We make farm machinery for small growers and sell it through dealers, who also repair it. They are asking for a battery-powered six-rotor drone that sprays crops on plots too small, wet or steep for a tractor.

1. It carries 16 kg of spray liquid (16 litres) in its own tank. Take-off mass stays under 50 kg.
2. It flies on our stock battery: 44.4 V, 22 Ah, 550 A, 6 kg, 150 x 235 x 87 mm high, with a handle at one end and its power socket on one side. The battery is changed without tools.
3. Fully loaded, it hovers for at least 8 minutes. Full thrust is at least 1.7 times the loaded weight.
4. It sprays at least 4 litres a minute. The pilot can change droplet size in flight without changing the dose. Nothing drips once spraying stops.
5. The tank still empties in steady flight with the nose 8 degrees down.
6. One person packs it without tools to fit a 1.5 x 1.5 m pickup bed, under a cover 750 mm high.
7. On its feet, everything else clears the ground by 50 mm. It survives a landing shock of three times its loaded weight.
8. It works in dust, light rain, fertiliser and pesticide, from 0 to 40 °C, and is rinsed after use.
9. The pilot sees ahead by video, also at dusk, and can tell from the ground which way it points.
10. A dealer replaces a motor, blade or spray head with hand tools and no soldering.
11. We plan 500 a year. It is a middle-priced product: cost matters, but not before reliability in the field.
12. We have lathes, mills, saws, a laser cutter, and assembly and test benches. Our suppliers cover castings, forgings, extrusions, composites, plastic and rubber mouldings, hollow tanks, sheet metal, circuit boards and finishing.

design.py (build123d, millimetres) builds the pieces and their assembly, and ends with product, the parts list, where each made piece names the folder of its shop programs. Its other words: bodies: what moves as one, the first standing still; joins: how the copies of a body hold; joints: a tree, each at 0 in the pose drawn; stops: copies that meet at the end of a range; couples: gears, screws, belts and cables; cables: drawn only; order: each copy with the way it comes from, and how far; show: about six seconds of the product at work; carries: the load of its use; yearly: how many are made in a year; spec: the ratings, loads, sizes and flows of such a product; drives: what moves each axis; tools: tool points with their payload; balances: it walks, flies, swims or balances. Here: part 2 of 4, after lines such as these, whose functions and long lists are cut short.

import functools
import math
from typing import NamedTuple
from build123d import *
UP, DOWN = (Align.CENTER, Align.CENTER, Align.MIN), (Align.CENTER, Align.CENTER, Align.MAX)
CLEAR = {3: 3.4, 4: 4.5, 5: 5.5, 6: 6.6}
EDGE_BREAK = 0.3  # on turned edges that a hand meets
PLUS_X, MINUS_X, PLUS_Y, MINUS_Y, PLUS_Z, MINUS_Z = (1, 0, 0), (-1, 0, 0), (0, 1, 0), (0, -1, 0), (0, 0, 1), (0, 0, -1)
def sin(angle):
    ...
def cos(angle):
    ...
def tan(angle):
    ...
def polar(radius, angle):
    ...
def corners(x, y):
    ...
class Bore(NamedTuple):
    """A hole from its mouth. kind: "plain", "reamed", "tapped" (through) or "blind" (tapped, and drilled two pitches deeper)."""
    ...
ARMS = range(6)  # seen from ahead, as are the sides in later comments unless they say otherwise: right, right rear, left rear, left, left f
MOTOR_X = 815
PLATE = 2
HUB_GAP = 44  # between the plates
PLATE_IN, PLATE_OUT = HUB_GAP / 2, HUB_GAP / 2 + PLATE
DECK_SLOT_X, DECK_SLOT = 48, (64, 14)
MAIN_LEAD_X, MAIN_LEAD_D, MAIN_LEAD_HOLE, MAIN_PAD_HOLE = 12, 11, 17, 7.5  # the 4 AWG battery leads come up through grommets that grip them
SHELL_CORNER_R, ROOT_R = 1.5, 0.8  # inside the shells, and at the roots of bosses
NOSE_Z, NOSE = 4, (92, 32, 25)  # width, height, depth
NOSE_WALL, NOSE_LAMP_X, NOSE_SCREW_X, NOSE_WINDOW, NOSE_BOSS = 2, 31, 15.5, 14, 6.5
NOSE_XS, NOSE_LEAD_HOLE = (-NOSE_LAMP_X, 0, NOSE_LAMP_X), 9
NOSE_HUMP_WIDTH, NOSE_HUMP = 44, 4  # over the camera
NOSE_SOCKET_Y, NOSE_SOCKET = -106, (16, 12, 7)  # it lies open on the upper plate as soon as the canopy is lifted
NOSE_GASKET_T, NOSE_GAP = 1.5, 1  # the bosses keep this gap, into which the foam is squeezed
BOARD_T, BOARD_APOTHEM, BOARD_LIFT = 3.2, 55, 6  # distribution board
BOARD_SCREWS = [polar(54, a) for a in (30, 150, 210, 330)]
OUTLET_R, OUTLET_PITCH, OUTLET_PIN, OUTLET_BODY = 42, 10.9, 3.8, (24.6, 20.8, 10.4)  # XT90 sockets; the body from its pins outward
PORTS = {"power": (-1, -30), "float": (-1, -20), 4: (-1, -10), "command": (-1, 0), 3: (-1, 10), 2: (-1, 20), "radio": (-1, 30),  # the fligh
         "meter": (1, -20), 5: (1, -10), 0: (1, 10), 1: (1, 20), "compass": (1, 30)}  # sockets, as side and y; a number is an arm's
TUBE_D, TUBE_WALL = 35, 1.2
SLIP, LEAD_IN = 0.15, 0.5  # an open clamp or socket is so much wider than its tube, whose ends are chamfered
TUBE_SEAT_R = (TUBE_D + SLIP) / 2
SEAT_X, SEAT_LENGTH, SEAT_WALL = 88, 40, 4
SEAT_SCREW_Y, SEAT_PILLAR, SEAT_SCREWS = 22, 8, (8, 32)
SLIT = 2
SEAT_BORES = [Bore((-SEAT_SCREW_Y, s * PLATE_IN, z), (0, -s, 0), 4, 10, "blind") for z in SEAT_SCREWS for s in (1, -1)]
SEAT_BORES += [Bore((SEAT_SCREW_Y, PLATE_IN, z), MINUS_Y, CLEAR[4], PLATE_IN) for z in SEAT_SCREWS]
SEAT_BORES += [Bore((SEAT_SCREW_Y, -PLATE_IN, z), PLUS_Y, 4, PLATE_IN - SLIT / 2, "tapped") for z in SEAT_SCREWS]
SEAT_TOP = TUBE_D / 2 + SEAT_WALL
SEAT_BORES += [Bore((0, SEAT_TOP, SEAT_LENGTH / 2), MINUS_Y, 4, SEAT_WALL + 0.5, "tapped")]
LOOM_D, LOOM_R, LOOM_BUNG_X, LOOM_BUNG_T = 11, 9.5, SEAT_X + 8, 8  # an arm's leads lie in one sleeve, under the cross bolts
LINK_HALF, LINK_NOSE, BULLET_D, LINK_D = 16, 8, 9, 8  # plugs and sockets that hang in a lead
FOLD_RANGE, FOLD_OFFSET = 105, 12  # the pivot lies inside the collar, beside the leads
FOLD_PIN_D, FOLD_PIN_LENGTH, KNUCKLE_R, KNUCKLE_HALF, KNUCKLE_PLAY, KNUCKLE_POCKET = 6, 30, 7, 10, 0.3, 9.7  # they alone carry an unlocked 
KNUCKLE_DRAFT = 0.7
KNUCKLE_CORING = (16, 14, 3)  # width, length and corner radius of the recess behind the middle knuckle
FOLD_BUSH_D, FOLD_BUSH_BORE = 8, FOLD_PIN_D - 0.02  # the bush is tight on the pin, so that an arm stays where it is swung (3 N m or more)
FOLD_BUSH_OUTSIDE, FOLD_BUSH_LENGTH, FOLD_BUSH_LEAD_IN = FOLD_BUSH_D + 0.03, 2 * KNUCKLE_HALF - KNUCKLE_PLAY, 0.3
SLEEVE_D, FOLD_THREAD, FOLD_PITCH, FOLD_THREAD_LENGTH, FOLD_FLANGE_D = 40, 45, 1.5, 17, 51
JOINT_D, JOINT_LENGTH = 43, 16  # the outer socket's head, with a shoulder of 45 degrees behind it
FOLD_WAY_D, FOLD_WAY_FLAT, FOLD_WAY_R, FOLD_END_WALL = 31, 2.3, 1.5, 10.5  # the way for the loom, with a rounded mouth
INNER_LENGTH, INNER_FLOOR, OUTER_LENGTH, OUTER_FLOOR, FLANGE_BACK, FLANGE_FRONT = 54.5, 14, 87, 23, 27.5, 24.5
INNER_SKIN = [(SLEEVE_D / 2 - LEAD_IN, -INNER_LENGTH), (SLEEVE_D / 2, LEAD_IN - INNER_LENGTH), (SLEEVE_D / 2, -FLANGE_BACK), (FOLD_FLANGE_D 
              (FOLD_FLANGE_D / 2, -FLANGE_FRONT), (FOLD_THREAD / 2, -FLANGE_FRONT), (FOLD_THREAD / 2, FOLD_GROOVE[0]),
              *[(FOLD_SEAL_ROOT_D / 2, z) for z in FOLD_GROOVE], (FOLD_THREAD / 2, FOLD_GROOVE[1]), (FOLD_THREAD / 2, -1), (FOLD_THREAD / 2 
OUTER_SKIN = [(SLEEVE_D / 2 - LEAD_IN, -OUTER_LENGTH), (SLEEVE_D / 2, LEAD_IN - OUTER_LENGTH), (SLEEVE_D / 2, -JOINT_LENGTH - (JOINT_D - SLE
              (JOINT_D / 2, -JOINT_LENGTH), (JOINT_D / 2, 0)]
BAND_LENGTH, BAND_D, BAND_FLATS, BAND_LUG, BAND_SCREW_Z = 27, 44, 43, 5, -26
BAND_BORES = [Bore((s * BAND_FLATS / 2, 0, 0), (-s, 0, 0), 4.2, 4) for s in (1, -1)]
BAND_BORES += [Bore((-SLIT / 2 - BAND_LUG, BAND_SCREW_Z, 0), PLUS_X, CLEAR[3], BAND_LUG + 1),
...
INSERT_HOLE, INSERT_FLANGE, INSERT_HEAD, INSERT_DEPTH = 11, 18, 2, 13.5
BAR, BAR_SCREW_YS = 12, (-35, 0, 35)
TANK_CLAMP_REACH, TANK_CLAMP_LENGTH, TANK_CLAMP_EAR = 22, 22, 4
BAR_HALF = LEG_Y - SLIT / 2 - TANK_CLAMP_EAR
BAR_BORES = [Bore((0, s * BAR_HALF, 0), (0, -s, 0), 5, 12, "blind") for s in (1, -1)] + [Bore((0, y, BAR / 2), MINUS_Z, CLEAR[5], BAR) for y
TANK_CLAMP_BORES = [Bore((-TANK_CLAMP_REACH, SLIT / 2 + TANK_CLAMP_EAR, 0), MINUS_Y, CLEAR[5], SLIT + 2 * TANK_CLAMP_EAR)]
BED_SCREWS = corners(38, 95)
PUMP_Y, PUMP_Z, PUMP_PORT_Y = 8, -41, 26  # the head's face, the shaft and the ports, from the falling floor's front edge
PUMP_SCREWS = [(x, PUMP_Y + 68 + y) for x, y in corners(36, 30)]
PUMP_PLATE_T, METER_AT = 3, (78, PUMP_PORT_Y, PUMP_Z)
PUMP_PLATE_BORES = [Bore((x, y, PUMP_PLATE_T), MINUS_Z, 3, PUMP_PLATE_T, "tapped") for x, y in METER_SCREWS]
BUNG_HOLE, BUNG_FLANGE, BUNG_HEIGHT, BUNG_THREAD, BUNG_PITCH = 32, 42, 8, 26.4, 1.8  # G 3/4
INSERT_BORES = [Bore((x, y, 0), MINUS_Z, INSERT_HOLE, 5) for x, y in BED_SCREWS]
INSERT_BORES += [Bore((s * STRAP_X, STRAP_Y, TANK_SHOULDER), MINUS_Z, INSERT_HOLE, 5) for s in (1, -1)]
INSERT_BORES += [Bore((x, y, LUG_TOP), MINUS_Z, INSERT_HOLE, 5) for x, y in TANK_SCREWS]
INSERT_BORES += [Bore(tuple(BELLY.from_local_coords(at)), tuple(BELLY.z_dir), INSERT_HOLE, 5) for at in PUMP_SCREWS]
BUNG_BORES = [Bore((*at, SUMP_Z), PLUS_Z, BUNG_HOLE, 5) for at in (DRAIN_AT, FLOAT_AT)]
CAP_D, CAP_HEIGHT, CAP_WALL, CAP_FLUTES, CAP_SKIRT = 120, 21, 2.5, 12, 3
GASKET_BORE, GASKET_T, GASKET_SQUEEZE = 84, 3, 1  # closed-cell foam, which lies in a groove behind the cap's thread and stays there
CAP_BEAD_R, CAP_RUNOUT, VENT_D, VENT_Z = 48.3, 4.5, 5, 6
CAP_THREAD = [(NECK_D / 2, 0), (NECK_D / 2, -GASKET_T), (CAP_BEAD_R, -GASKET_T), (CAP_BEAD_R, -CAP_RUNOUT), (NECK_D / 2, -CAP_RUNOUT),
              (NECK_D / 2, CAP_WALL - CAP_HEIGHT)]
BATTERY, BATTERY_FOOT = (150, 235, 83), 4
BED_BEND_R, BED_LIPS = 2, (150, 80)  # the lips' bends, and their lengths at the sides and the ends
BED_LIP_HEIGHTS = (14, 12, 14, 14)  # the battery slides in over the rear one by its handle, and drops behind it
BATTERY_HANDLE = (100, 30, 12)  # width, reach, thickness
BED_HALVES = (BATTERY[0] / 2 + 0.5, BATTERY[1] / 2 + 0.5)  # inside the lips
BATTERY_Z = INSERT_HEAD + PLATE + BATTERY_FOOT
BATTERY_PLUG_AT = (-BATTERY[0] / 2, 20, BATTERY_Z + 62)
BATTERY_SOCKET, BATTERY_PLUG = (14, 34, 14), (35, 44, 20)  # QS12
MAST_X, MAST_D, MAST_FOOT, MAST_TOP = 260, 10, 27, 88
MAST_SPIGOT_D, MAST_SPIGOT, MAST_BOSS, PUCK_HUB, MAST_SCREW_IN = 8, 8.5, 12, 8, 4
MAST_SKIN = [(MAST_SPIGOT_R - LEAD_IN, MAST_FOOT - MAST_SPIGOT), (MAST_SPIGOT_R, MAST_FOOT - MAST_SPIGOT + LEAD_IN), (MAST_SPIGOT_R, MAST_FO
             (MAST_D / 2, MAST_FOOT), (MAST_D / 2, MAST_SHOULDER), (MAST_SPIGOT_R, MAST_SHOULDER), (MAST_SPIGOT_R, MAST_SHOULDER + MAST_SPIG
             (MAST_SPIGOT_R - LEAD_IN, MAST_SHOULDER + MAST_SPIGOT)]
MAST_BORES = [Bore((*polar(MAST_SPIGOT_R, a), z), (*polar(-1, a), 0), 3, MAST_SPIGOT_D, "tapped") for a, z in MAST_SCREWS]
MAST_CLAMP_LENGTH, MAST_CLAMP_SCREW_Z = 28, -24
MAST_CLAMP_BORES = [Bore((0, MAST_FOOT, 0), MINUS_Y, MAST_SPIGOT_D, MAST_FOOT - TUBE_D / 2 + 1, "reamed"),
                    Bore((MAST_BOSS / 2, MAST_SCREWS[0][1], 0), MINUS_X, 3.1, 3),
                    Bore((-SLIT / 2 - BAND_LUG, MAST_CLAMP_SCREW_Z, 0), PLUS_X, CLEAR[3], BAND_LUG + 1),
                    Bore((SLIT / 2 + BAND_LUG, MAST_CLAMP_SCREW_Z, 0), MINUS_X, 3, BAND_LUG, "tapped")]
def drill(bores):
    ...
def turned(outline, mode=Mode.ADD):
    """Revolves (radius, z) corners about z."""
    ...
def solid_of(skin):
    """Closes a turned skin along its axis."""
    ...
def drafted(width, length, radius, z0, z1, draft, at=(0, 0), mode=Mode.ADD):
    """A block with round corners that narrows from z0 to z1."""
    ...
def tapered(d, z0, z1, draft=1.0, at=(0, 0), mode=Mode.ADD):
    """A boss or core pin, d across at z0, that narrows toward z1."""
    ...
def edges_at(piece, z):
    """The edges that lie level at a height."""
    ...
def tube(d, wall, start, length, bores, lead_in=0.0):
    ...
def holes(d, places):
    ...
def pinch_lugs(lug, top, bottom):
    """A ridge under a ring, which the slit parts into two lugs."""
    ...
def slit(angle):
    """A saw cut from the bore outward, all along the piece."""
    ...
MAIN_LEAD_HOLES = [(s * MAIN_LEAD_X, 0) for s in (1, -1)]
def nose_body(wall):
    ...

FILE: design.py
def make_nose_housing():
    depth = NOSE[2]
    with BuildPart() as nose:
        add(nose_body(0))
        add(nose_body(NOSE_WALL), mode=Mode.SUBTRACT)
        for s in (1, -1):
            tapered(NOSE_BOSS, depth - NOSE_WALL, -NOSE_GAP, 0.5, (s * NOSE_SCREW_X, 0))
            fillet(nose.edges(Select.LAST).group_by(Axis.Z)[-1], ROOT_R)
            tapered(2.4, -NOSE_GAP, depth - 4, 0.5, (s * NOSE_SCREW_X, 0), Mode.SUBTRACT)
        with Locations(*[(x, 0, depth) for x in NOSE_XS]):
            Cylinder(NOSE_WINDOW / 2 + 0.1, NOSE_WALL, align=DOWN, mode=Mode.SUBTRACT)
    return nose.part


def make_nose_gasket():
    with BuildPart() as gasket:
        with BuildSketch() as plan:
            RectangleRounded(*NOSE[:2], NOSE[1] / 2 - 0.5)
            with Locations((0, NOSE[1] / 4 + NOSE_HUMP)):
                RectangleRounded(NOSE_HUMP_WIDTH, NOSE[1] / 2, 7)
            fillet(plan.vertices().filter_by(lambda v: abs(v.Y - NOSE[1] / 2) < 0.01 and abs(v.X) < NOSE_HUMP_WIDTH / 2), 1)
            holes(NOSE_LEAD_HOLE, [(x, 0) for x in NOSE_XS])
            holes(NOSE_BOSS - 0.3, [(s * NOSE_SCREW_X, 0) for s in (1, -1)])
        extrude(amount=NOSE_GASKET_T)
    return gasket.part


def make_distribution_board():
    with BuildPart() as board:
        with BuildSketch() as plan:
            RegularPolygon(BOARD_APOTHEM, 6, major_radius=False, rotation=30)
            fillet(plan.vertices(), 5)
            holes(3.2, BOARD_SCREWS)
            holes(MAIN_PAD_HOLE, MAIN_LEAD_HOLES)
            with PolarLocations(OUTLET_R, len(ARMS)):
                holes(OUTLET_PIN, [(0, s * OUTLET_PITCH / 2) for s in (1, -1)])
        extrude(amount=BOARD_T)
    return board.part


# ---- Arms. Pieces that lie along the tube have z along it and y up.
def seat_section():
    with BuildSketch() as section:
        Circle(SEAT_TOP)
        with Locations((SEAT_SCREW_Y, 0), (-SEAT_SCREW_Y, 0)):
            RectangleRounded(SEAT_PILLAR, HUB_GAP, 0.5)
        Circle(TUBE_SEAT_R, mode=Mode.SUBTRACT)
    return section.sketch


def make_arm_seat():
    with BuildPart() as seat:
        extrude(seat_section(), SEAT_LENGTH)
        slit(0)
        drill(SEAT_BORES)
    return seat.part


def make_inner_tube():
    return tube(TUBE_D, TUBE_WALL, 0, INNER_TUBE_LENGTH, INNER_TUBE_BORES, LEAD_IN)


def make_outer_tube():
    return tube(TUBE_D, TUBE_WALL, 0, OUTER_TUBE_LENGTH, OUTER_TUBE_BORES, LEAD_IN)


def make_loom_bung():
    """It shuts the inner tube's mouth and holds the loom off its edge; it is squeezed by both."""
    with BuildPart() as bung:
        with BuildSketch():
            Circle(TUBE_D / 2 - TUBE_WALL + 0.5)
            holes(LOOM_D - 0.5, [(0, -LOOM_R)])
        extrude(amount=LOOM_BUNG_T)
    return bung.part


def socket_bore(length, floor):
    return [(0, -FOLD_END_WALL), (FOLD_WAY_D / 2, -FOLD_END_WALL), (FOLD_WAY_D / 2 + 0.3, -floor), (TUBE_SEAT_R, -floor), (TUBE_SEAT_R, LEAD_IN - length),
            (TUBE_SEAT_R + LEAD_IN, -length)]


def fold_way():
    """The loom's way through a socket's end, flat on the pivot's side."""
    with BuildPart() as way:
        tapered(FOLD_WAY_D, -FOLD_END_WALL, 0, 2)
        split(bisect_by=Plane((FOLD_WAY_FLAT, 0, 0), z_dir=(cos(2), 0, sin(2))), keep=Keep.BOTTOM)
    return way.part


def fold_socket(outline, pockets, slit_side, bores):
    """Half of a fold. Its face is z = 0, bevelled beyond the pivot; the pockets, spans of y, take the other half's knuckles."""
    length, half = -min(z for r, z in outline), FOLD_RANGE / 2
    with BuildPart() as socket:
        turned(outline)
        add(fold_way(), mode=Mode.SUBTRACT)
        fillet(socket.faces().sort_by(Axis.Z)[-1].inner_wires()[0].edges(), FOLD_WAY_R)
        with BuildSketch(Plane.XZ):
            Polygon((FOLD_OFFSET, 0), (FOLD_OFFSET + 12, -12 * tan(half)), (FOLD_OFFSET + 12, 0), align=None)
        extrude(amount=JOINT_D, both=True, mode=Mode.SUBTRACT)
        with BuildPart():
            with BuildSketch(Plane.XZ):
                with Locations((FOLD_OFFSET, 0)):
                    Circle(KNUCKLE_R)
                    Trapezoid(2 * (KNUCKLE_R + KNUCKLE_POCKET * tan(KNUCKLE_DRAFT)), KNUCKLE_POCKET, 90 - KNUCKLE_DRAFT, align=(Align.CENTER, Align.MAX))
            extrude(amount=JOINT_D / 2, both=True)
            tapered(JOINT_D - 0.3, -KNUCKLE_POCKET, KNUCKLE_R + 1, 1.5, mode=Mode.INTERSECT)
        over, room = (KNUCKLE_R + 1) * tan(KNUCKLE_DRAFT), KNUCKLE_R + 2 * KNUCKLE_PLAY
        for low, high in pockets:
            with BuildPart(mode=Mode.SUBTRACT):  # its floor leans as the other half's knuckle lies when folded
                drafted(20 + 2 * over, high - low + 2 * over, 0.5, KNUCKLE_R + 1, -KNUCKLE_POCKET, KNUCKLE_DRAFT, (FOLD_OFFSET - room + 10, (low + high) / 2))
                split(bisect_by=Plane((FOLD_OFFSET, 0, 0), z_dir=(-cos(FOLD_RANGE), 0, sin(FOLD_RANGE))).offset(-room))
        if slit_side:
            with BuildSketch(Plane.XZ):
                with Locations((0, -length)):
                    SlotOverall(2 * BAND_LENGTH, SLIT, rotation=90)
            extrude(amount=-slit_side * SLEEVE_D, mode=Mode.SUBTRACT)
        drill(bores)
    return socket.part


INNER_POCKETS = [(-KNUCKLE_HALF, KNUCKLE_HALF)]
OUTER_POCKETS = [(KNUCKLE_HALF - KNUCKLE_PLAY, JOINT_D / 2 + 2), (-JOINT_D / 2 - 2, KNUCKLE_PLAY - KNUCKLE_HALF)]


def make_inner_socket():
    return fold_socket([*INNER_SKIN, (0, 0), *socket_bore(INNER_LENGTH, INNER_FLOOR)], INNER_POCKETS, -1, INNER_SOCKET_BORES)


def knuckle_coring():
    """It thins the end wall behind the middle knuckle to the knuckle's own wall."""
    with BuildPart() as recess:
        drafted(*KNUCKLE_CORING, -FOLD_END_WALL, -KNUCKLE_R, 6, (FOLD_OFFSET / 2, 0))
        fillet(edges_at(recess, -KNUCKLE_R), FOLD_WAY_R)
    return recess.part


def make_outer_socket():
    with BuildPart() as socket:
        add(fold_socket([*OUTER_SKIN, (0, 0), *socket_bore(OUTER_LENGTH, OUTER_FLOOR)], OUTER_POCKETS, 1, OUTER_SOCKET_BORES))
        add(knuckle_coring(), mode=Mode.SUBTRACT)
    return socket.part


def make_fold_bush():
    r, bore, end = FOLD_BUSH_OUTSIDE / 2, FOLD_BUSH_BORE / 2, FOLD_BUSH_LENGTH / 2
    with BuildPart() as bush:
        turned([(bore, -end), (r, -end), (r, end - FOLD_BUSH_LEAD_IN), (r - FOLD_BUSH_LEAD_IN, end), (bore, end)])
    return bush.part


def make_lock_collar():
    with BuildPart() as collar:
        turned(COLLAR_SKIN + COLLAR_INSIDE[::-1])
        with Locations((0, 0, FLUTE_START)):
            with PolarLocations((COLLAR_D + FLUTE_D) / 2 - FLUTE_DEPTH, COLLAR_FLUTES):
                Cylinder(FLUTE_D / 2, COLLAR_LENGTH, align=UP, mode=Mode.SUBTRACT)
    return collar.part


def band_section():
    with BuildSketch() as section:
        Circle(BAND_D / 2)
        Rectangle(BAND_FLATS, 2 * BAND_D, mode=Mode.INTERSECT)  # flats for the cross bolt
        pinch_lugs(BAND_LUG, -SLEEVE_D / 2 + 2, BAND_SCREW_Z - 4)
        Circle((SLEEVE_D + SLIP) / 2, mode=Mode.SUBTRACT)
    return section.sketch


def make_clamp_band():
    with BuildPart() as band:
        extrude(band_section(), BAND_LENGTH / 2, both=True)
        slit(-90)
        drill(BAND_BORES)
    return band.part


def mast_clamp_section():
    with BuildSketch() as section:
        Circle(TUBE_D / 2 + 2.5)
        with Locations((0, MAST_FOOT - 6)):
            RectangleRounded(MAST_BOSS, 12, 1)
        pinch_lugs(BAND_LUG, -TUBE_D / 2 + 2, MAST_CLAMP_SCREW_Z - 4)
        Circle(TUBE_SEAT_R, mode=Mode.SUBTRACT)
    return section.sketch


def make_mast_clamp():
    with BuildPart() as clamp:
        extrude(mast_clamp_section(), MAST_CLAMP_LENGTH / 2, both=True)
        slit(-90)
        drill(MAST_CLAMP_BORES)
    return clamp.part


def make_mast():
    with BuildPart() as mast:
        turned(solid_of(MAST_SKIN))
        drill(MAST_BORES)
    return mast.part


# ---- Power unit
def motor_clamp_section():
    with BuildSketch() as section:
        Circle(CLAMP_D / 2)
        with Locations((0, CLAMP_TOP - CLAMP_FLANGE / 2)):
            RectangleRounded(ESC_WIDTH, CLAMP_FLANGE, 0.5)
        pinch_lugs(CLAMP_LUG, -TUBE_D / 2 + 3, CLAMP_BOTTOM)
        Circle(TUBE_SEAT_R, mode=Mode.SUBTRACT)
    return section.sketch


def make_motor_clamp():
    with BuildPart() as clamp:
        extrude(motor_clamp_section(), CLAMP_LENGTH / 2, both=True)
        for s in (1, -1):
            with BuildSketch(Plane.YZ.offset(s * CLAMP_SLOT_FLOOR)):
                with Locations(*[(-CLAMP_FLANGE / 2, x) for x in (MOTOR_SCREW_X, -MOTOR_SCREW_X)]):
                    RectangleRounded(2 * CLAMP_TOP - CLAMP_FLANGE, CLAMP_SLOT, 1.5)
            extrude(amount=s * 10, mode=Mode.SUBTRACT)
        with Locations((0, -CLAMP_D / 2, CLAMP_LUG_START)):  # the lugs stop short of the inner end
            Box(CLAMP_D, 20, 20, align=(Align.CENTER, Align.MAX, Align.MAX), mode=Mode.SUBTRACT)
        slit(-90)
        drill(CLAMP_BORES)
    return clamp.part


def esc_body(wall):
    with BuildPart() as body:
        drafted(ESC_TO - ESC_FROM - 2 * wall, ESC_WIDTH - 2 * wall, 6 - wall, ESC_BOTTOM, ESC_HUMP_TOP - wall, ESC_DRAFT, ((ESC_FROM + ESC_TO) / 2, 0))
        with BuildSketch(Plane.XZ) as step:
            Polygon((ESC_HUMP_TO - wall, ESC_TOP - wall), (60, ESC_TOP - wall), (60, 70), (ESC_HUMP_TO - wall - 10, 70), align=None)
            fillet(step.vertices().sort_by(Axis.X)[1], 2 + wall)
        extrude(amount=ESC_WIDTH, both=True, mode=Mode.SUBTRACT)
        chamfer(body.faces().sort_by(Axis.Z)[-1].edges(), 2 - wall / 2)
    return body.part


def make_controller_housing(bores=ESC_BORES):
    with BuildPart() as housing:
        add(esc_body(0))
        add(esc_body(ESC_WALL), mode=Mode.SUBTRACT)
        for x, y in MOTOR_SCREWS + LID_SCREWS:
            drafted(7, 7.4, 2.5, ESC_TOP - ESC_WALL + 1, ESC_BOTTOM, 1.5, (x, y))
        turned([(PILOT_BORE / 2, ESC_TOP), (PILOT_D / 2, ESC_TOP), (PILOT_D / 2 - 0.05, ESC_TOP + PILOT_HEIGHT - 0.4),
                (PILOT_D / 2 - 0.4, ESC_TOP + PILOT_HEIGHT), (PILOT_BORE / 2 + 0.1, ESC_TOP + PILOT_HEIGHT)])
        tapered(SHAFT_DISH_D, ESC_TOP, ESC_TOP - SHAFT_DISH, 60, mode=Mode.SUBTRACT)
        drill(bores)
    return housing.part


def make_controller_lid():
    with BuildPart() as lid:
        with BuildSketch():
            with Locations(((ESC_FROM + ESC_TO) / 2, 0)):
                RectangleRounded(ESC_TO - ESC_FROM, ESC_WIDTH, 6)
            holes(CLEAR[3], MOTOR_SCREWS + LID_SCREWS)
            holes(LEAD_HOLE, [(LEAD_HOLE_X - MOTOR_X, 0)])
        extrude(amount=PLATE)
    return lid.part


def lens_notch():
    with BuildPart() as notch:
        drafted(8, LENS_NOTCH + 0.2, 1, 0, LENS_NOTCH, 2, (LENS_D / 2 - 1, 0))
    return notch.part.rotate(Axis.Z, LENS_NOTCH_ANGLE)


def make_arm_lens():
    seat, notch = LAMP_X - ARM_END_X + LAMP_BOARD_T, lens_notch()
    with BuildPart() as lens:
        tapered(LENS_D, 0, LENS_LENGTH, 1.5)
        chamfer(lens.faces().sort_by(Axis.Z)[-1].edges(), 3)
        drafted(18, 20, 4, 0, LENS_TAB, 2, (0, CLAMP_SCREW_Z + 3))
        tapered(TUBE_D + 0.4, 0, seat, mode=Mode.SUBTRACT)
        turned([(0, seat), (16.3, seat), (16, LENS_LENGTH - 4.2), (14.3, LENS_LENGTH - 2.5), (0, LENS_LENGTH - 2.5)], Mode.SUBTRACT)
        with BuildPart(mode=Mode.PRIVATE) as prism:  # the prisms spread the light
            drafted(10, 2.6, 1.2, LENS_LENGTH - 2.5, LENS_LENGTH - 3.7, 35, (9, 0))
        with PolarLocations(0, LENS_RIBS):
            add(prism.part)
        add(notch, mode=Mode.SUBTRACT)
        with Locations(*[(s * LUG_Y, CLAMP_SCREW_Z) for s in (1, -1)]):
            Cylinder(CLEAR[3] / 2, LENS_TAB, align=UP, mode=Mode.SUBTRACT)
    return lens.part


def make_lamp_board():
    with BuildPart() as board:
        Cylinder(LAMP_BOARD_D / 2, LAMP_BOARD_T, align=UP)
    return board.part


def make_motor_base():
    with BuildPart() as base:
        turned(BASE_SKIN + BASE_BORE)
        drill(BASE_BORES)
    return base.part


def make_motor_bell():
    with BuildPart() as bell:
        turned(BELL_OUTLINE)
        with Locations((0, 0, BELL_VENT_Z)):
            with PolarLocations(VENT_REACH + VENT_CUTTER / 2, BELL_VENTS):
                Cylinder(VENT_CUTTER / 2, BELL_VENT_HEIGHT, align=UP, mode=Mode.SUBTRACT)
        drill(BELL_BORES)
    return bell.part


def make_motor_shaft():
    with BuildPart() as shaft:
        turned(solid_of(SHAFT_SKIN))
        drill([SHAFT_BORE])
    return shaft.part


def make_bearing_spacer():
    return tube(BEARING_SPACER_D, (BEARING_SPACER_D - BEARING_SPACER_BORE) / 2, BEARING_SPACER_Z, BEARING_ZS[1] - BEARING_SPACER_Z, [])


def make_rotor_ring():
    with BuildPart() as ring:
        add(tube(MOTOR_D, (MOTOR_D - RING_BORE) / 2, RING_Z, RING_TOP - RING_Z, []))
        chamfer(ring.edges().filter_by(GeomType.CIRCLE), EDGE_BREAK)
    return ring.part


def prop_plan():
    with BuildSketch() as plan:
        SlotCenterToCenter(2 * PROP_PIVOT, 2 * PROP_PLATE_R)
        Circle(PROP_HUB_D / 2)
        fillet(plan.vertices().filter_by(lambda v: abs(v.X) < PROP_HUB_D / 2), 8)
    return plan.sketch


def make_lower_blade_plate():
    with BuildPart() as plate:
        extrude(prop_plan(), PROP_LOWER_T)
        drill(PROP_LOWER_BORES)
    return plate.part


def make_upper_blade_plate():
    with BuildPart() as plate:
        extrude(prop_plan(), PROP_UPPER_T)
        drill(PROP_UPPER_BORES)
    return plate.part

def make_blade_pin():
    with BuildPart() as pin:
        turned(solid_of(BLADE_PIN_SKIN))
        drill(BLADE_PIN_BORES)
    return pin.part


def make_blade_spacer():
    return tube(PROP_SPACER_D, (PROP_SPACER_D - PROP_SPACER_BORE) / 2, 0, PROP_GAP, PROP_SPACER_BORES)


def blade_point(row, along, side):
    """On a section, as (y, z): along runs from the leading edge (0) to the trailing edge (1); side is 1 on top, -1 beneath, 0 on the mean line."""
    x, chord, lead, angle, thick = row
    half = (thick - BLADE_EDGE * 0.4) * 1.3 * math.sqrt(along) * (1 - along) + BLADE_EDGE / 2 * along
    y, z = lead - chord * along, angle / 130 * chord * along * (1 - along) + side * half
    return y * cos(angle) - z * sin(angle), y * sin(angle) + z * cos(angle) - BLADE_DROOP * (x / BLADE_ROWS[-1][0]) ** 2


@functools.cache
def make_blade_anticlockwise():
    stations = [(1 - cos(18 * k)) / 2 for k in range(11)]
    with BuildPart() as blade:
        for row in BLADE_ROWS:
            points = [blade_point(row, s, 1) for s in stations[::-1]] + [blade_point(row, s, -1) for s in stations[1:]]
            with BuildSketch(Plane.YZ.offset(row[0])):
                with BuildLine():
                    Spline(*points)
                    Line(points[-1], points[0])
                make_face()
        loft()
        r, bore, h = BLADE_ROOT_D / 2, BLADE_BORE / 2, BLADE_ROOT_T / 2
        turned([(bore + 0.04, -h), (r - 0.1, -h), (r, 0), (r - 0.1, h), (bore + 0.04, h), (bore, 0)])
        hub, rim = BLADE_CORING
        for s in (1, -1):
            turned([(hub, s * h), (hub + 0.3, s * BLADE_WEB / 2), (rim - 0.3, s * BLADE_WEB / 2), (rim, s * h)], Mode.SUBTRACT)
    return blade.part


def make_blade_clockwise():
    with BuildPart() as blade:
        add(make_blade_anticlockwise())
        mirror(about=Plane.XZ, mode=Mode.REPLACE)
    return blade.part


# ---- Spray head
def make_rod_bracket(bores=BRACKET_BORES):
    length, width, height = BRACKET
    bottom = CLAMP_BOTTOM - height
    with BuildPart() as bracket:
        drafted(length, width, 6, bottom, CLAMP_BOTTOM, 1)
        fillet(edges_at(bracket, CLAMP_BOTTOM), BRACKET_WALL)
        drafted(length - 2 * BRACKET_WALL, width - 2 * BRACKET_WALL, 6 - BRACKET_WALL, bottom, ROD_TOP, 1, mode=Mode.SUBTRACT)
        tapered(ROD_D + 5, ROD_TOP, bottom, 0.5)
        fillet(edges_at(bracket, ROD_TOP), BRACKET_CORNER_R)
        drafted(2.4, width - 3, 0.6, ROD_TOP, bottom, 0.6)  # ribs in line with the cross bolt
        tapered(ROD_D + 0.65, bottom, ROD_TOP, 0.5, mode=Mode.SUBTRACT)
        fillet(bracket.edges(Select.LAST).group_by(Axis.Z)[-1], BRACKET_SOCKET_R)
        with Locations(*[(x, y, ROD_TOP) for x, y in BRACKET_SCREWS]):
            Cylinder(CLEAR[3] / 2, CLAMP_BOTTOM - ROD_TOP, align=UP, mode=Mode.SUBTRACT)
        drill(bores)
    return bracket.part


def make_drop_rod():
    return tube(ROD_D, ROD_WALL, ROD_BOTTOM, ROD_TOP - ROD_BOTTOM, ROD_BORES, LEAD_IN)


def make_head_cone():
    with BuildPart() as cone:
        turned(CONE_SKIN + CONE_BORE)
        drill(CONE_BORES)
    return cone.part


def make_head_body():
    top = HEAD_SKIN[-1][1]
    with BuildPart() as body:
        turned([*HEAD_SKIN, (HEAD_BORE / 2, top), (HEAD_BORE / 2, HEAD_FLOOR), (HEAD_SHAFT_HOLE / 2, HEAD_FLOOR), (HEAD_SHAFT_HOLE / 2, HEAD_BOTTOM)])
        for z in HEAD_FINS:
            root = HEAD_D / 2 - HEAD_GROOVE_DEPTH
            turned([(root, z), (HEAD_D, z), (HEAD_D, z + HEAD_GROOVE), (root, z + HEAD_GROOVE)], Mode.SUBTRACT)
        with Locations((-FEED_FLAT, 0, FEED_Z)):
            Box(5, HEAD_D, FEED_FLAT_WIDTH, align=(Align.MAX, Align.CENTER, Align.CENTER), mode=Mode.SUBTRACT)
        drill(HEAD_BORES)
    return body.part


def make_head_shroud():
    top, r, w = HEAD_BOTTOM, SHROUD_D / 2, SHROUD_WALL
    with BuildPart() as shroud:
        with BuildSketch(Plane.XZ):
            with BuildLine():
                Polyline((19.5, top - 4), (19, top), (HEAD_SHAFT_HOLE / 2, top), (HEAD_SHAFT_HOLE / 2, top - w), (19.2 - w, top - w), (19.7 - w, top - 4 - w))
                ThreePointArc((19.7 - w, top - 4 - w), (30, top - 9), (r - w - 0.2, SHROUD_BOTTOM + 2))
                Polyline((r - w - 0.2, SHROUD_BOTTOM + 2), (r - w, SHROUD_BOTTOM), (r, SHROUD_BOTTOM), (r - 0.3, SHROUD_BOTTOM + 3))
                ThreePointArc((r - 0.3, SHROUD_BOTTOM + 3), (31, top - 7.2), (19.5, top - 4))
            make_face()
        revolve(axis=Axis.Z)
        with BuildSketch(Plane.XY.offset(top)):
            with Locations(*HEAD_SCREWS):
                Circle(CLEAR[3] / 2)
            with Locations((-FEED_R, 0)):
                Circle(FEED_D / 2 + 0.25)
        extrude(amount=-w, mode=Mode.SUBTRACT)
    return shroud.part


def make_spray_disc():
    with BuildPart() as disc:
        turned([(2.05, DISC_Z - 2), (DISC_D / 2, DISC_Z - 2), (DISC_D / 2 - 0.1, DISC_Z), (4.6, DISC_Z), (4.4, DISC_HUB_TOP), (2.15, DISC_HUB_TOP)])
        drafted(2, 4, 0.3, DISC_Z - 2, DISC_HUB_TOP, 0.7, (DISC_FLAT + 1.05, 0))  # the flat that drives it
        with BuildPart(mode=Mode.PRIVATE) as rib:
            drafted(23, 1.3, 0.5, DISC_Z, DISC_Z + 2.5, 2, (DISC_D / 2 - 12.5, 0))
        with PolarLocations(0, DISC_RIBS):
            add(rib.part)
    return disc.part


# ---- Landing gear
def make_leg():
    return tube(LEG_D, LEG_WALL, LEG_FOOT, LEG_LENGTH, LEG_BORES, LEAD_IN)


def make_skid():
    with BuildPart() as skid:
        add(tube(LEG_D, SKID_WALL, -SKID_LENGTH / 2, SKID_LENGTH, SKID_BORES, LEAD_IN))
        chamfer(skid.edges().filter_by(GeomType.CIRCLE).group_by(SortBy.RADIUS)[0], SKID_MOUTH_BREAK)
    return skid.part


def make_skid_sleeve():
    with BuildPart() as sleeve:
        Cylinder(SLEEVE_FOAM_D / 2, SLEEVE_FOAM_LENGTH)
        fillet(sleeve.edges().filter_by(GeomType.CIRCLE), 6)
        Cylinder(LEG_D / 2 - 0.25, SLEEVE_FOAM_LENGTH, mode=Mode.SUBTRACT)  # it is stretched over the skid
    return sleeve.part


def tee_cores(past=0.0):
    """The three bores of a tee, which open toward their mouths."""
    cores = []
    for plane, depth in ((Plane.XZ, TEE_RUN / 2), (Plane.XZ.rotated((0, 0, 180)), TEE_RUN / 2), (Plane.XY.offset(4), TEE_HEIGHT - 4)):
        r = LEG_D / 2 + 0.02
        cores.append(Solid.make_cone(r, r + (depth + past) * tan(0.55), depth + past, plane))
    return cores


def make_skid_tee():
    with BuildPart() as tee:
        Cylinder(LEG_FITTING_D / 2, TEE_RUN, rotation=(90, 0, 0))
        Cylinder(LEG_FITTING_D / 2 - 0.2, TEE_HEIGHT, align=UP)
        for z in (0, TEE_BOLT_Z):
            with Locations(*[Plane((0, 0, z), z_dir=way) for way in (PLUS_X, MINUS_X)]):
                Cone(6, 5, LEG_BOLT_SEAT, align=UP)
        add(tee_cores(), mode=Mode.SUBTRACT)
        drill([b for z in (0, TEE_BOLT_Z) for b in cross_bores(2 * LEG_BOLT_SEAT, z, 4.2, 6)])
    return tee.part


LEG_SOCKET_FACE = Plane((0, 0, 0), x_dir=(cos(LEG_LEAN), 0, -sin(LEG_LEAN)), z_dir=PLUMB)
LEG_SOCKET_BORE = [(0, 12), (8, 12), (9, LEG_SOCKET_FLOOR), (LEG_D / 2 + 0.05, LEG_SOCKET_FLOOR), (LEG_D / 2 + 0.05, -LEG_SOCKET_LENGTH),
                   (0, -LEG_SOCKET_LENGTH)]


def make_leg_socket(bore=LEG_SOCKET_BORE, bores=LEG_SOCKET_BORES):
    with BuildPart() as socket:
        drafted(LEG_SOCKET_FLANGE * cos(LEG_LEAN) + 3, LEG_SOCKET_FLANGE + 1, 5, 10, -20, 1.5, (-1, 0))
        split(bisect_by=LEG_SOCKET_FACE.offset(-LEG_SOCKET_T))
        tapered(LEG_FITTING_D + 1, 10, -LEG_SOCKET_LENGTH, 0.8)
        drafted(10, 2 * LEG_BOLT_SEAT + 2 * (10 - LEG_SOCKET_BOLT) * tan(0.8), 2, 10, -LEG_SOCKET_LENGTH, 0.8)  # seats for the cross bolt
        split(bisect_by=LEG_SOCKET_FACE, keep=Keep.BOTTOM)
        turned(bore, Mode.SUBTRACT)
        drill(bores)
    return socket.part


def leg_block_section():
    side, screws = 2 * LEG_SOCKET_SCREW + LEG_BLOCK_BOSS, corners(LEG_SOCKET_SCREW, LEG_SOCKET_SCREW)
    with BuildSketch() as section:
        RectangleRounded(side, side, LEG_BLOCK_BOSS / 2)
        for turn in (0, 90):
            RectangleRounded(side - 2 * LEG_BLOCK_WALL, side - 2 * LEG_BLOCK_BOSS, 2, rotation=turn, mode=Mode.SUBTRACT)
        fillet(section.vertices().filter_by(lambda v: abs(abs(v.X) - abs(v.Y)) < 0.01), 4)
        holes(CLEAR[4], screws)
    return section.sketch


def make_leg_block():
    with BuildPart() as block:
        extrude(leg_block_section(), PLATE_IN, both=True)
    return block.part


def tank_clamp_section():
    with BuildSketch() as section:
        Circle(LEG_FITTING_D / 2)
        with Locations((-TANK_CLAMP_REACH + 3, 0)):
            RectangleRounded(18, SLIT + 2 * TANK_CLAMP_EAR, 1)
        Circle((LEG_D + SLIP) / 2, mode=Mode.SUBTRACT)
    return section.sketch


def make_tank_clamp():
    """The legs lean, so the tank's bars meet the clamps at one height only; they are pinched there."""
    with BuildPart() as clamp:
        extrude(tank_clamp_section(), TANK_CLAMP_LENGTH / 2, both=True)
        slit(180)
        drill(TANK_CLAMP_BORES)
    return clamp.part


def make_tank_bar():
    with BuildPart() as bar:
        Box(BAR, 2 * BAR_HALF, BAR)
        drill(BAR_BORES)
    return bar.part


# ---- Tank
NECK = Plane(NECK_FOOT, x_dir=PLUS_X, z_dir=NECK_AXIS)


def faceted(facets, radius, wall):
    """The body inside the facets, with all edges rounded, less a wall."""
    with BuildPart() as body:
        Box(900, 900, 900)
        for at, out in facets:
            out = Vector(out).normalized()
            split(bisect_by=Plane(Vector(at) - out * radius, z_dir=out), keep=Keep.BOTTOM)
        offset(amount=radius - wall, kind=Kind.ARC)
    return body.part


def on_the_left(facets):
    return [((-at[0], *at[1:]), (-out[0], *out[1:])) for at, out in facets]


@functools.cache
def tank_body(wall):
    twins = on_the_left([(at, out) for at, out in TANK_FACETS if out[0] > 0])
    floor_half = BED_HALF + wall * tan((90 - BED_FLARE) / 2)
    with BuildPart() as body:
        add(faceted(TANK_FACETS + twins, TANK_R, wall))
        with BuildSketch(Plane.XZ):
            Polygon((-floor_half, -wall), (floor_half, -wall), (floor_half + 25 * tan(BED_FLARE), 25 - wall), (-floor_half - 25 * tan(BED_FLARE), 25 - wall),
                    align=None)
        extrude(amount=200, both=True, mode=Mode.SUBTRACT)
        for facets in (TANK_LUG_FACETS, on_the_left(TANK_LUG_FACETS)):
            add(faceted(facets, LUG_R, wall))
            fillet(body.edges(Select.NEW), 2 + wall)
    return body.part


def make_tank():
    with BuildPart() as tank:
        add(tank_body(0))
        add(tank_body(TANK_WALL), mode=Mode.SUBTRACT)
        with Locations(NECK):
            Cylinder(NECK_MOUTH_D / 2, 2 * TANK_WALL + 2, mode=Mode.SUBTRACT)
        drill(INSERT_BORES + BUNG_BORES)
    return tank.part


def make_tank_neck():
    with BuildPart() as neck:
        turned(NECK_SKIN + NECK_INSIDE)
    return neck.part


def cap_plan(inset, z):
    """The cap's fluted grip."""
    with BuildSketch(Plane.XY.offset(z)) as plan:
        with BuildLine():
            Spline(*[polar(CAP_D / 2 - inset - 2 * (k % 2), k * 180 / CAP_FLUTES) for k in range(2 * CAP_FLUTES)], periodic=True)
        make_face()
    return plan.sketch


def make_tank_cap(inside=CAP_THREAD):
    """z = 0 is the face that presses the gasket."""
    rim, r = CAP_WALL - CAP_HEIGHT, NECK_D / 2
    with BuildPart() as cap:
        loft([cap_plan(0, rim), cap_plan(0.7, CAP_WALL)], ruled=True)
        loft([cap_plan(2, rim), cap_plan(2.5, 0)], ruled=True, mode=Mode.SUBTRACT)
        turned([(r + CAP_SKIRT, rim), (r + CAP_SKIRT + 0.3, 0), *inside])  # threaded skirt
        turned([(50, CAP_WALL), (53, CAP_WALL), (52.4, CAP_WALL + 1.5), (50.6, CAP_WALL + 1.5)])
        drafted(96, 14, 5, CAP_WALL, CAP_WALL + 2, 20)
        turned([(0, CAP_WALL), (17, CAP_WALL), (15.5, CAP_WALL + 4), (7, CAP_WALL + 4), (6, CAP_WALL + VENT_Z), (0, CAP_WALL + VENT_Z)])
        turned([(0, 0), (14.5, 0), (13.2, 4), (5, 4), (4, VENT_Z), (VENT_D / 2, VENT_Z), (VENT_D / 2, CAP_WALL + VENT_Z), (0, CAP_WALL + VENT_Z)],
               Mode.SUBTRACT)
    return cap.part


def make_cap_gasket():
    return tube(NECK_D, (NECK_D - GASKET_BORE) / 2, 0, GASKET_T, [])


def bed_plan():
    """The battery plate's flat floor, between its bends."""
    with BuildSketch() as plan:
        Rectangle(*[2 * (half - BED_BEND_R) for half in BED_HALVES])
        fillet(plan.vertices(), 4)
        with GridLocations(64, 22, 2, 7):
            SlotOverall(46, 9, mode=Mode.SUBTRACT)
        holes(CLEAR[5], BED_SCREWS)
    return plan.sketch


def make_battery_plate():
    with BuildPart() as plate:
        extrude(bed_plan(), PLATE)
        for turn, height in enumerate(BED_LIP_HEIGHTS):
            half, length = BED_HALVES[turn % 2], BED_LIPS[turn % 2]
            with BuildSketch(Plane.XZ.rotated((0, 0, 90 * turn))):
                with Locations((half - BED_BEND_R, PLATE + BED_BEND_R)):
                    Circle(BED_BEND_R + PLATE)
                    Circle(BED_BEND_R, mode=Mode.SUBTRACT)
                    Rectangle(10, 10, align=(Align.MIN, Align.MAX), mode=Mode.INTERSECT)
                with Locations((half, PLATE + BED_BEND_R)):
                    Rectangle(PLATE, height - PLATE - BED_BEND_R, align=Align.MIN)
            extrude(amount=length / 2, both=True)
    return plate.part


def pump_plate_plan():
    with BuildSketch() as plan:
        Polygon(*[(x, PUMP_Y + y) for x, y in ((-44, -5), (92, -5), (92, 44), (44, 44), (44, 108), (-44, 108))], align=None)
        fillet(plan.vertices(), 6)
        holes(CLEAR[5], PUMP_SCREWS)
        with Locations((0, PUMP_Y + 60)):
            RectangleRounded(40, 64, 8, mode=Mode.SUBTRACT)
    return plan.sketch


def make_pump_plate():
    with BuildPart() as plate:
        extrude(pump_plate_plan(), PUMP_PLATE_T)
        drill(PUMP_PLATE_BORES)
    return plate.part


# ---- Standard parts
CAP_HEADS = {3: (5.5, 2.5), 4: (7, 3), 5: (8.5, 4)}  # ISO 4762: head, key
BUTTON_HEADS = {3: (5.7, 1.65, 2), 4: (7.6, 2.2, 2.5), 5: (9.5, 2.75, 3), 6: (10.5, 3.3, 4)}  # ISO 7380: head, height, key
LOCK_NUTS = {3: (5.5, 2.4, 4), 4: (7, 3.2, 5)}  # ISO 10511: across flats, hexagon, height
SCREWS = {
    "Seat screw": ("ISO7380", 4, 10), "Seat pinch screw": ("ISO4762", 4, 35), "Limit screw": ("ISO4762", 4, 6), "Post screw": ("ISO7380", 3, 8),
    "Deck screw": ("ISO7380", 3, 10),
    "Board screw": ("ISO7380", 3, 8), "Canopy screw": ("ISO7380", 3, 10), "Shell screw": ("TAPPING", 2.9, 9.5), "Nose screw": ("TAPPING", 2.9, 13),
    "Cross bolt": ("ISO4762", 4, 50), "Band screw": ("ISO4762", 3, 12), "Mast clamp screw": ("ISO4762", 3, 12), "Clamp screw": ("ISO4762", 4, 16),
    "Lid screw": ("ISO7380", 3, 8),
    "Motor screw": ("ISO4762", 3, 30), "Shaft screw": ("ISO7380", 5, 10), "Lens screw": ("ISO7380", 3, 8), "Propeller screw": ("ISO4762", 3, 25),
    "Blade bolt": ("ISO7380", 6, 16), "Mast screw": ("ISO7380", 3, 8),
    "Bracket screw": ("ISO4762", 3, 10), "Rod bolt": ("ISO4762", 3, 45), "Rod screw": ("ISO7380", 3, 6), "Head screw": ("ISO7380", 3, 16),
    "Clocking screw": ("ISO7380", 3, 6), "Socket screw": ("ISO4762", 4, 55), "Leg bolt": ("ISO7380", 4, 40), "Bar screw": ("ISO4762", 5, 20),
    "Tank screw": ("ISO4762", 5, 25), "Bed screw": ("ISO7380", 5, 16),
    "Strap screw": ("ISO7380", 5, 16), "Pump screw": ("ISO4762", 5, 20), "Meter screw": ("ISO4762", 3, 6)}


@functools.cache
def screw(standard, d, length):
    shank = [(0, -length), (0.38 * d, -length), (d / 2, 0.12 * d - length), (d / 2, 0)]
    with BuildPart() as piece:
        if standard == "ISO4762":
            (head, key), height = CAP_HEADS[d], d
            turned([*shank, (head / 2, 0), (head / 2, 0.9 * d), (0.45 * head, d), (0, d)])
        elif standard == "ISO7380":
            head, height, key = BUTTON_HEADS[d]
            turned([*shank, (head / 2, 0), (head / 2, 0.15 * height), (0.43 * head, 0.5 * height), (0.23 * head, height), (0, height)])
        else:
            head, height, key = 5.5, 2.4, 1.8
            turned([(0, -length), (0.3, -length), (d / 2, 2.3 - length), (d / 2, 0), (head / 2, 0), (head / 2, 1.4), (1.8, height), (0, height)])
        with BuildSketch(Plane.XY.offset(height)):
            RegularPolygon(key / 2, 6, major_radius=False)
        extrude(amount=-0.55 * height, mode=Mode.SUBTRACT)
    return piece.part


def make_screw(name):
    return screw(*SCREWS[name])


def make_lock_nut(d):
    flats, hexagon, height = LOCK_NUTS[d]
    with BuildPart() as nut:
        with BuildSketch():
            RegularPolygon(flats / 2, 6, major_radius=False)
        extrude(amount=hexagon)
        Cylinder(0.46 * flats, height, align=UP)
        Hole(d / 2)
    return nut.part


def make_ring(bore, outside, height):
    return tube(outside, (outside - bore) / 2, 0, height, [])


def make_fold_pin():
    r, h = FOLD_PIN_D / 2, FOLD_PIN_LENGTH
    with BuildPart() as pin:
        turned(solid_of([(r - 0.5, 0), (r, 0.5), (r, h - 0.5), (r - 0.5, h)]))
    return pin.part


def make_wave_washer(bore, outside):
    """Three waves, on z = 0; it is drawn a little higher than its gap."""
    def wave(radius):
        rise = (WAVE_HEIGHT + WAVE_SQUEEZE - WAVE_T) / 2
        return Edge.make_spline([(*polar(radius, a), rise * (1 + cos(3 * a)) - WAVE_SQUEEZE / 2) for a in range(0, 360, 10)], periodic=True)

    with BuildPart() as washer:
        extrude(Face.make_surface_from_curves(wave(bore / 2), wave(outside / 2)), amount=WAVE_T, dir=PLUS_Z)
    return washer.part


def make_cord_ring(bore, cord):
    with BuildPart() as ring:
        Torus((bore + cord) / 2, cord / 2)
    return ring.part


def make_tank_insert():
    """z = 0 is the tank's outside. Its brass thread is drawn as one with it"""
    r, end = INSERT_HOLE / 2, -INSERT_DEPTH - 2.5
    with BuildPart() as boss:
        turned([(2.5, INSERT_HEAD), (INSERT_FLANGE / 2, INSERT_HEAD), (INSERT_FLANGE / 2, 0), (r, 0), (r, end + 1), (r - 1, end), (0, end), (0, -INSERT_DEPTH),
                (2.5, -INSERT_DEPTH)])
    return boss.part


def make_tank_bung():
    """z = 0 is the tank's outside; it ends flush with the inside."""
    with BuildPart() as bung:
        turned([(BUNG_THREAD / 2, TANK_WALL), (BUNG_HOLE / 2, TANK_WALL), (BUNG_HOLE / 2, 0), (BUNG_FLANGE / 2, 0), (BUNG_FLANGE / 2, -3),
                (BUNG_FLANGE / 2 - 2.5, -BUNG_HEIGHT), (BUNG_THREAD / 2, -BUNG_HEIGHT)])
    return bung.part


def make_grommet(hole, way, lip):
    """z = 0 is the plate's top."""
    r = hole / 2
    with BuildPart() as grommet:
        with Locations((0, 0, lip / 2), (0, 0, -PLATE - lip / 2)):
            Cylinder(r + lip, lip)
        fillet(grommet.edges(), 0.4 * lip)
        Cylinder(r, PLATE, align=DOWN)
        Hole(way / 2)
        fillet(grommet.edges().filter_by(GeomType.CIRCLE).filter_by(lambda e: abs(e.radius - way / 2) < 0.01), 0.2 * lip)
    return grommet.part


def make_rod_grommet():
    """As it lies round the rod's wall."""
    lip = 1.5
    with BuildPart() as grommet:
        with BuildSketch(Plane.XZ):
            Circle(ROD_LEAD_HOLE / 2 + lip)
            Circle(ROD_LEAD_HOLE / 2 - lip, mode=Mode.SUBTRACT)
        extrude(amount=-ROD_D)
        add(tube(ROD_D + 2 * lip, ROD_WALL + 2 * lip, -ROD_D, 2 * ROD_D, []), mode=Mode.INTERSECT)
        add(Pos(0, 0, -ROD_LEAD_Z) * make_drop_rod(), mode=Mode.SUBTRACT)
    return grommet.part


def make_edge_guard():
    """A U strip round a slot of the deck."""
    length, width = DECK_SLOT
    with BuildPart() as guard:
        for z, height, grow in ((-1, 1, 4), (0, PLATE, 0), (PLATE, 1, 4)):
            with BuildSketch(Plane.XY.offset(z)):
                SlotOverall(length + grow, width + grow, rotation=90)
                SlotOverall(length - 2, width - 2, rotation=90, mode=Mode.SUBTRACT)
            extrude(amount=height)
    return guard.part


def make_vent_valve():
    r, top = VENT_D / 2, VENT_Z + CAP_WALL
    with BuildPart() as valve:
        turned([(1.5, top + 1), (4, top + 1), (4, top), (r, top), (r, VENT_Z), (r + 0.7, VENT_Z), (1.6, -1), (1, -1)])
    return valve.part


# ---- Bought units
def make_stator():
    """36 wound teeth on a spoked hub."""
    with BuildPart() as stator:
        with BuildSketch(Plane.XY.offset(STATOR_Z)):
            Circle(STATOR_D / 2)
            with PolarLocations(STATOR_D / 2, STATOR_SLOTS):
                Rectangle(4, 1.6, mode=Mode.SUBTRACT)
            for turn in range(0, 360, 90):
                with BuildLine(mode=Mode.PRIVATE) as window:
                    CenterArc((0, 0), PHASE_R - 0.25, turn - 25, 50)
                SlotArc(window.edge(), 8.5, mode=Mode.SUBTRACT)
            Circle(STATOR_BORE / 2, mode=Mode.SUBTRACT)
        extrude(amount=STATOR_H)
        with BuildSketch(Plane.XY.offset(STATOR_Z - 2.5)):
            with PolarLocations(34, STATOR_SLOTS, 180 / STATOR_SLOTS):
                Rectangle(10.5, 4.2)
        extrude(amount=STATOR_H + 5)
    return stator.part


def make_phase_pin():
    """Its solder cup stands in a window of the stator; its sleeve is bonded in the base, and passes the housing."""
    cup, sleeve, pin, foot = PHASE_SLEEVE / 2 + 0.5, PHASE_SLEEVE / 2 - 0.05, PHASE_PIN_D / 2 + 0.02, ESC_TOP - ESC_WALL
    with BuildPart() as bullet:
        turned(solid_of([(pin - 0.7, foot - PHASE_PIN_LENGTH), (pin, foot - PHASE_PIN_LENGTH + 1), (pin, foot), (sleeve, foot), (sleeve, BASE_TOP),
                         (cup, BASE_TOP), (cup, STATOR_Z + 3)]))
    return bullet.part


def make_magnet_ring():
    with BuildPart() as ring:
        with BuildSketch(Plane.XY.offset(STATOR_Z)):
            Circle(RING_BORE / 2 - 0.02)
            Circle(RING_BORE / 2 - MAGNET_T, mode=Mode.SUBTRACT)
            with PolarLocations(RING_BORE / 2 - MAGNET_T, MAGNETS):
                Rectangle(4, 1, mode=Mode.SUBTRACT)
        extrude(amount=STATOR_H)
    return ring.part


def make_speed_controller():
    """Potted power stage, with its capacitor lying in the hump, three sockets for the motor and a boot round its leads."""
    with BuildPart() as unit:
        with Locations((-18.5, 0, ESC_BOTTOM)):
            Box(110, 27, ESC_TOP - ESC_WALL - ESC_BOTTOM, align=UP)
        with Locations((-65.5, 0, ESC_TOP + 2.5)):
            Cylinder(6.25, 30, rotation=(90, 0, 0))
        with BuildSketch(Plane.XY.offset(TUBE_D / 2)):
            with Locations((LEAD_HOLE_X - MOTOR_X, 0)):
                Circle(LEAD_HOLE / 2 - 0.3)
                Circle(LEAD_HOLE / 2 - 1.3, mode=Mode.SUBTRACT)
        extrude(amount=ESC_BOTTOM - TUBE_D / 2)
        drill([Bore((x, y, ESC_TOP - ESC_WALL), MINUS_Z, PHASE_PIN_D, PHASE_PIN_LENGTH + 1) for x, y in PHASE_HOLES])
    return unit.part


def make_link_socket(d):
    """The female half of a connector that hangs in a lead; z = 0 is its mouth."""
    with BuildPart() as socket:
        turned([(0, -LINK_HALF), (d / 2 - 1.5, -LINK_HALF), (d / 2, -LINK_NOSE - 3), (d / 2, 0), (d / 2 - 1.3, 0), (d / 2 - 1.3, -LINK_NOSE), (0, -LINK_NOSE)])
    return socket.part


def make_link_plug(d):
    nose = d / 2 - 1.28
    with BuildPart() as plug:
        turned(solid_of([(nose - 0.4, -LINK_NOSE), (nose, 0.5 - LINK_NOSE), (nose, 0), (d / 2, 0), (d / 2, LINK_NOSE), (d / 2 - 1.5, LINK_HALF)]))
    return plug.part


BRANCH_D, BRANCH_REACH, BRANCH_GRIP, BRANCH_Z, BRANCH_TURN = 14.4, 20, 13, 190, 55  # on the front legs, turned from the front toward the tank
LEAD_EYE, LEAD_REACH, LEAD_TIE_ZS, LEAD_TURN = 9, 18, (450, 320), -15  # on the left front leg


def make_tie(d, eye, reach):
    """A cable tie round a tube, with a second loop at that reach from its axis."""
    with BuildPart() as clip:
        with BuildSketch():
            Circle(d / 2 + 1.5)
            with Locations((0, -reach)):
                Circle(eye / 2 + 1.5)
                Rectangle(5, reach, align=(Align.CENTER, Align.MIN))
                Circle(eye / 2, mode=Mode.SUBTRACT)
            Circle(d / 2, mode=Mode.SUBTRACT)
        extrude(amount=2.5, both=True)
    return clip.part


def make_spray_motor():
    with BuildPart() as case:
        top = HEAD_FLOOR + SPRAY_MOTOR_LENGTH
        turned([(3.05, HEAD_FLOOR), (SPRAY_MOTOR_D / 2, HEAD_FLOOR), (SPRAY_MOTOR_D / 2, top), (0, top), (0, top - 3), (3.05, top - 3)])
        drill([Bore((x, y, HEAD_FLOOR), PLUS_Z, 3, 6) for x, y in HEAD_SCREWS])
    return case.part


def make_spray_motor_shaft():
    with BuildPart() as shaft:
        turned(solid_of([(2, DISC_Z - 8), (2, DISC_HUB_TOP), (3, DISC_HUB_TOP), (3, HEAD_FLOOR + SPRAY_MOTOR_LENGTH - 3.1)]))
        with Locations((DISC_FLAT, 0, DISC_HUB_TOP)):
            Box(2, 4, 20, align=(Align.MIN, Align.CENTER, Align.MAX), mode=Mode.SUBTRACT)
    return shaft.part


ELBOW_AXIS, ELBOW_REACH = 13, 21  # push-in elbow M5 for 6 mm tube


def make_head_elbow():
    with BuildPart() as elbow:
        with BuildSketch():
            RegularPolygon(4, 6, major_radius=False)
        extrude(amount=4)
        Cylinder(2.5, 4, align=DOWN)
        Cylinder(3.8, ELBOW_AXIS + 4, align=UP)
        with Locations(Plane((-5, 0, ELBOW_AXIS), z_dir=PLUS_X)):
            Cylinder(6.4, ELBOW_REACH + 2.5, align=UP)
            Cylinder(5, ELBOW_REACH + 5, align=UP)
        drill([Bore((0, 0, -4), PLUS_Z, 2.5, ELBOW_AXIS + 4), Bore((ELBOW_REACH, 0, ELBOW_AXIS), MINUS_X, 6.2, 17),
               Bore((ELBOW_REACH, 0, ELBOW_AXIS), MINUS_X, 2.5, ELBOW_REACH + 1)])
    return elbow.part


def make_drip_valve():  # ball and spring are left off
    with BuildPart() as valve:
        turned([(1.2, 0), (VALVE_D / 2 + 0.04, 0), (VALVE_D / 2 + 0.04, VALVE_LENGTH - 0.3), (VALVE_D / 2 - 0.3, VALVE_LENGTH), (ORIFICE_D / 2, VALVE_LENGTH),
                (ORIFICE_D / 2, VALVE_LENGTH - 1), (1.2, VALVE_LENGTH - 1.5)])
    return valve.part


OUTLET_MOUTH, OUTLET_DEPTH, PLUG_GRIP = OUTLET_R + OUTLET_BODY[0], 9, 10
PLUG_END = OUTLET_MOUTH + PLUG_GRIP


def keyed(x, length, width, height, z=0.0, mode=Mode.ADD):
    """A plug's nose or its socket, from x inward, with two corners cut off so that it fits one way only."""
    with BuildSketch(Plane.YZ.offset(x)) as section:
        with Locations((0, z)):
            Rectangle(width, height)
        chamfer(section.vertices().group_by(Axis.X)[-1], height / 4)
    extrude(section.sketch, -length, mode=mode)

def make_outlet_socket():
    """XT90 board socket; x points away from the board's centre, and z = 0 is the board's top."""
    length, width, height = OUTLET_BODY
    with BuildPart() as socket:
        with Locations((OUTLET_MOUTH, 0, 0)):
            Box(length + 2.5, width, height, align=(Align.MAX, Align.CENTER, Align.MIN))
        keyed(OUTLET_MOUTH, OUTLET_DEPTH, width - 2.4, height - 2.4, height / 2, Mode.SUBTRACT)
    return socket.part


def make_arm_plug():
    width, height = OUTLET_BODY[1:]
    with BuildPart() as plug:
        with Locations((PLUG_END, 0, 0)):
            Box(PLUG_GRIP, width, height, align=(Align.MAX, Align.CENTER, Align.MIN))
        keyed(OUTLET_MOUTH, OUTLET_DEPTH, width - 2.36, height - 2.36, height / 2)
    return plug.part


NOSE_PLUG_GRIP = 8


def make_nose_socket():
    """Its mouth is x = 0."""
    width, length, height = NOSE_SOCKET
    with BuildPart() as socket:
        Box(length, width, height, align=(Align.MAX, Align.CENTER, Align.MIN))
        keyed(0, 6, width - 2, height - 2, height / 2, Mode.SUBTRACT)
    return socket.part


def make_nose_plug():
    width, length, height = NOSE_SOCKET
    with BuildPart() as plug:
        with Locations((0, 0, height / 2)):
            Box(NOSE_PLUG_GRIP, width - 1, height - 1, align=(Align.MIN, Align.CENTER, Align.CENTER))
        keyed(0, 6, width - 1.96, height - 1.96, height / 2)
    return plug.part


def cased_module(size, radius=4):
    with BuildPart() as module:
        with BuildSketch():
            RectangleRounded(*size[:2], radius)
        extrude(amount=size[2])
        chamfer(module.faces().sort_by(Axis.Z)[-1].edges(), 1)
    return module.part


CONTROLLER, RECEIVER, POWER_MODULE, PAD_T = (46, 72, 18), (46, 26, 13), (44, 30, 14), 3
MODULE_Y = 58
PORT, PORT_LIFT, PORT_GRIP = (4, 7, 4), 8, 5  # depth, width and height of the flight controller's sockets
SUPPLY_PORT_WIDTH = 9.5  # JST GH with six poles: two for 5 V, two for ground and one for the voltage sensor
SIGNAL_PORTS = [name for name in PORTS if name != "power"]
PORT_ATS = {name: Pos(side * CONTROLLER[0] / 2, y, PORT_LIFT) * Rot(0, 0, 90 - 90 * side) for name, (side, y) in PORTS.items()}


def make_controller_plug(width=PORT[1], squeeze=0.04):
    with BuildPart() as plug:
        Box(PORT_GRIP, width + 1, PORT[2] + 1, align=(Align.MIN, Align.CENTER, Align.CENTER))
        keyed(0, PORT[0], width + squeeze, PORT[2] + squeeze)
    return plug.part


def make_flight_controller():
    with BuildPart() as controller:
        add(cased_module(CONTROLLER, 2))
        add([at * make_controller_plug(PORT[1] if name in SIGNAL_PORTS else SUPPLY_PORT_WIDTH, 0) for name, at in PORT_ATS.items()], mode=Mode.SUBTRACT)
    return controller.part


def make_damping_pad():
    with BuildPart() as pad:
        Box(CONTROLLER[0] - 4, CONTROLLER[1] - 4, PAD_T, align=UP)
    return pad.part


def nose_insert(proud):
    """A camera or lamp: its barrel looks through the nose, and the gasket presses its body forward."""
    inside = NOSE[2] - NOSE_WALL
    with BuildPart() as unit:
        turned([(0, 0), (9, 0), (9, inside), (NOSE_WINDOW / 2, inside), (NOSE_WINDOW / 2, NOSE[2] + proud - 0.5), (4, NOSE[2] + proud),
                (0, NOSE[2] + proud + 0.6)])
    return unit.part


def make_satellite_receiver():
    """Its arrow points along -y, away from the screw's hole in its hub."""
    floor = MAST_SPIGOT + 0.5 - PUCK_HUB
    with BuildPart() as puck:
        turned([(MAST_SPIGOT_D / 2, -PUCK_HUB), (MAST_BOSS / 2, -PUCK_HUB), (MAST_BOSS / 2, 0), (22, 0), (27, 4), (27, 8), (22, 12), (15, 13), (14, 14), (0, 14),
                (0, floor), (MAST_SPIGOT_D / 2, floor)])
        drill([Bore((0, MAST_BOSS / 2, MAST_SCREW_IN - PUCK_HUB), MINUS_Y, 3.1, 3)])
    return puck.part


def make_battery():
    width, length, height = BATTERY
    handle_width, reach, handle = BATTERY_HANDLE
    with BuildPart() as pack:
        Box(*BATTERY, align=UP)
        fillet(pack.edges().filter_by(Axis.Y), 4)
        with Locations((0, 0, height)):
            Box(width - 32, length - 44, 1.5, align=DOWN, mode=Mode.SUBTRACT)  # the lid lies sunk between two rails and the end caps
            with GridLocations(0, length - 44, 1, 2):
                Box(width, 1.2, 1.5, align=DOWN, mode=Mode.SUBTRACT)  # seams of the end caps
        with Locations(*[(x, y, height / 2) for x, y in corners(width / 2, length / 2 - 22)]):
            Box(2, 1.2, height, mode=Mode.SUBTRACT)
        with Locations(*[(x, y, z) for x, y in corners(width / 2 - 14, length / 2 - 8) for z in (5 - BATTERY_FOOT, height - 4)]):
            Box(28, 24, 10)  # corner bumpers
        for end in (1, -1):  # ribbed end caps
            with BuildSketch(Plane.XZ.offset(end * length / 2)):
                with Locations((0, height / 2)):
                    with GridLocations(22, 17, 6, 3):
                        Rectangle(19, 14)
            extrude(amount=-2 * end, mode=Mode.SUBTRACT)
        with BuildSketch(Plane.XY.offset(height / 2)):  # handle
            with Locations((0, length / 2)):
                RectangleRounded(handle_width + 2 * handle, 2 * (reach + handle), handle + 4)
                RectangleRounded(handle_width, 2 * reach, 4, mode=Mode.SUBTRACT)
        extrude(amount=handle / 2, both=True)
        with Locations(BATTERY_PLUG_AT[:2] + (BATTERY_PLUG_AT[2] - BATTERY_Z,)):
            Box(*BATTERY_SOCKET, align=(Align.MIN, Align.CENTER, Align.CENTER), mode=Mode.SUBTRACT)
    return pack.part
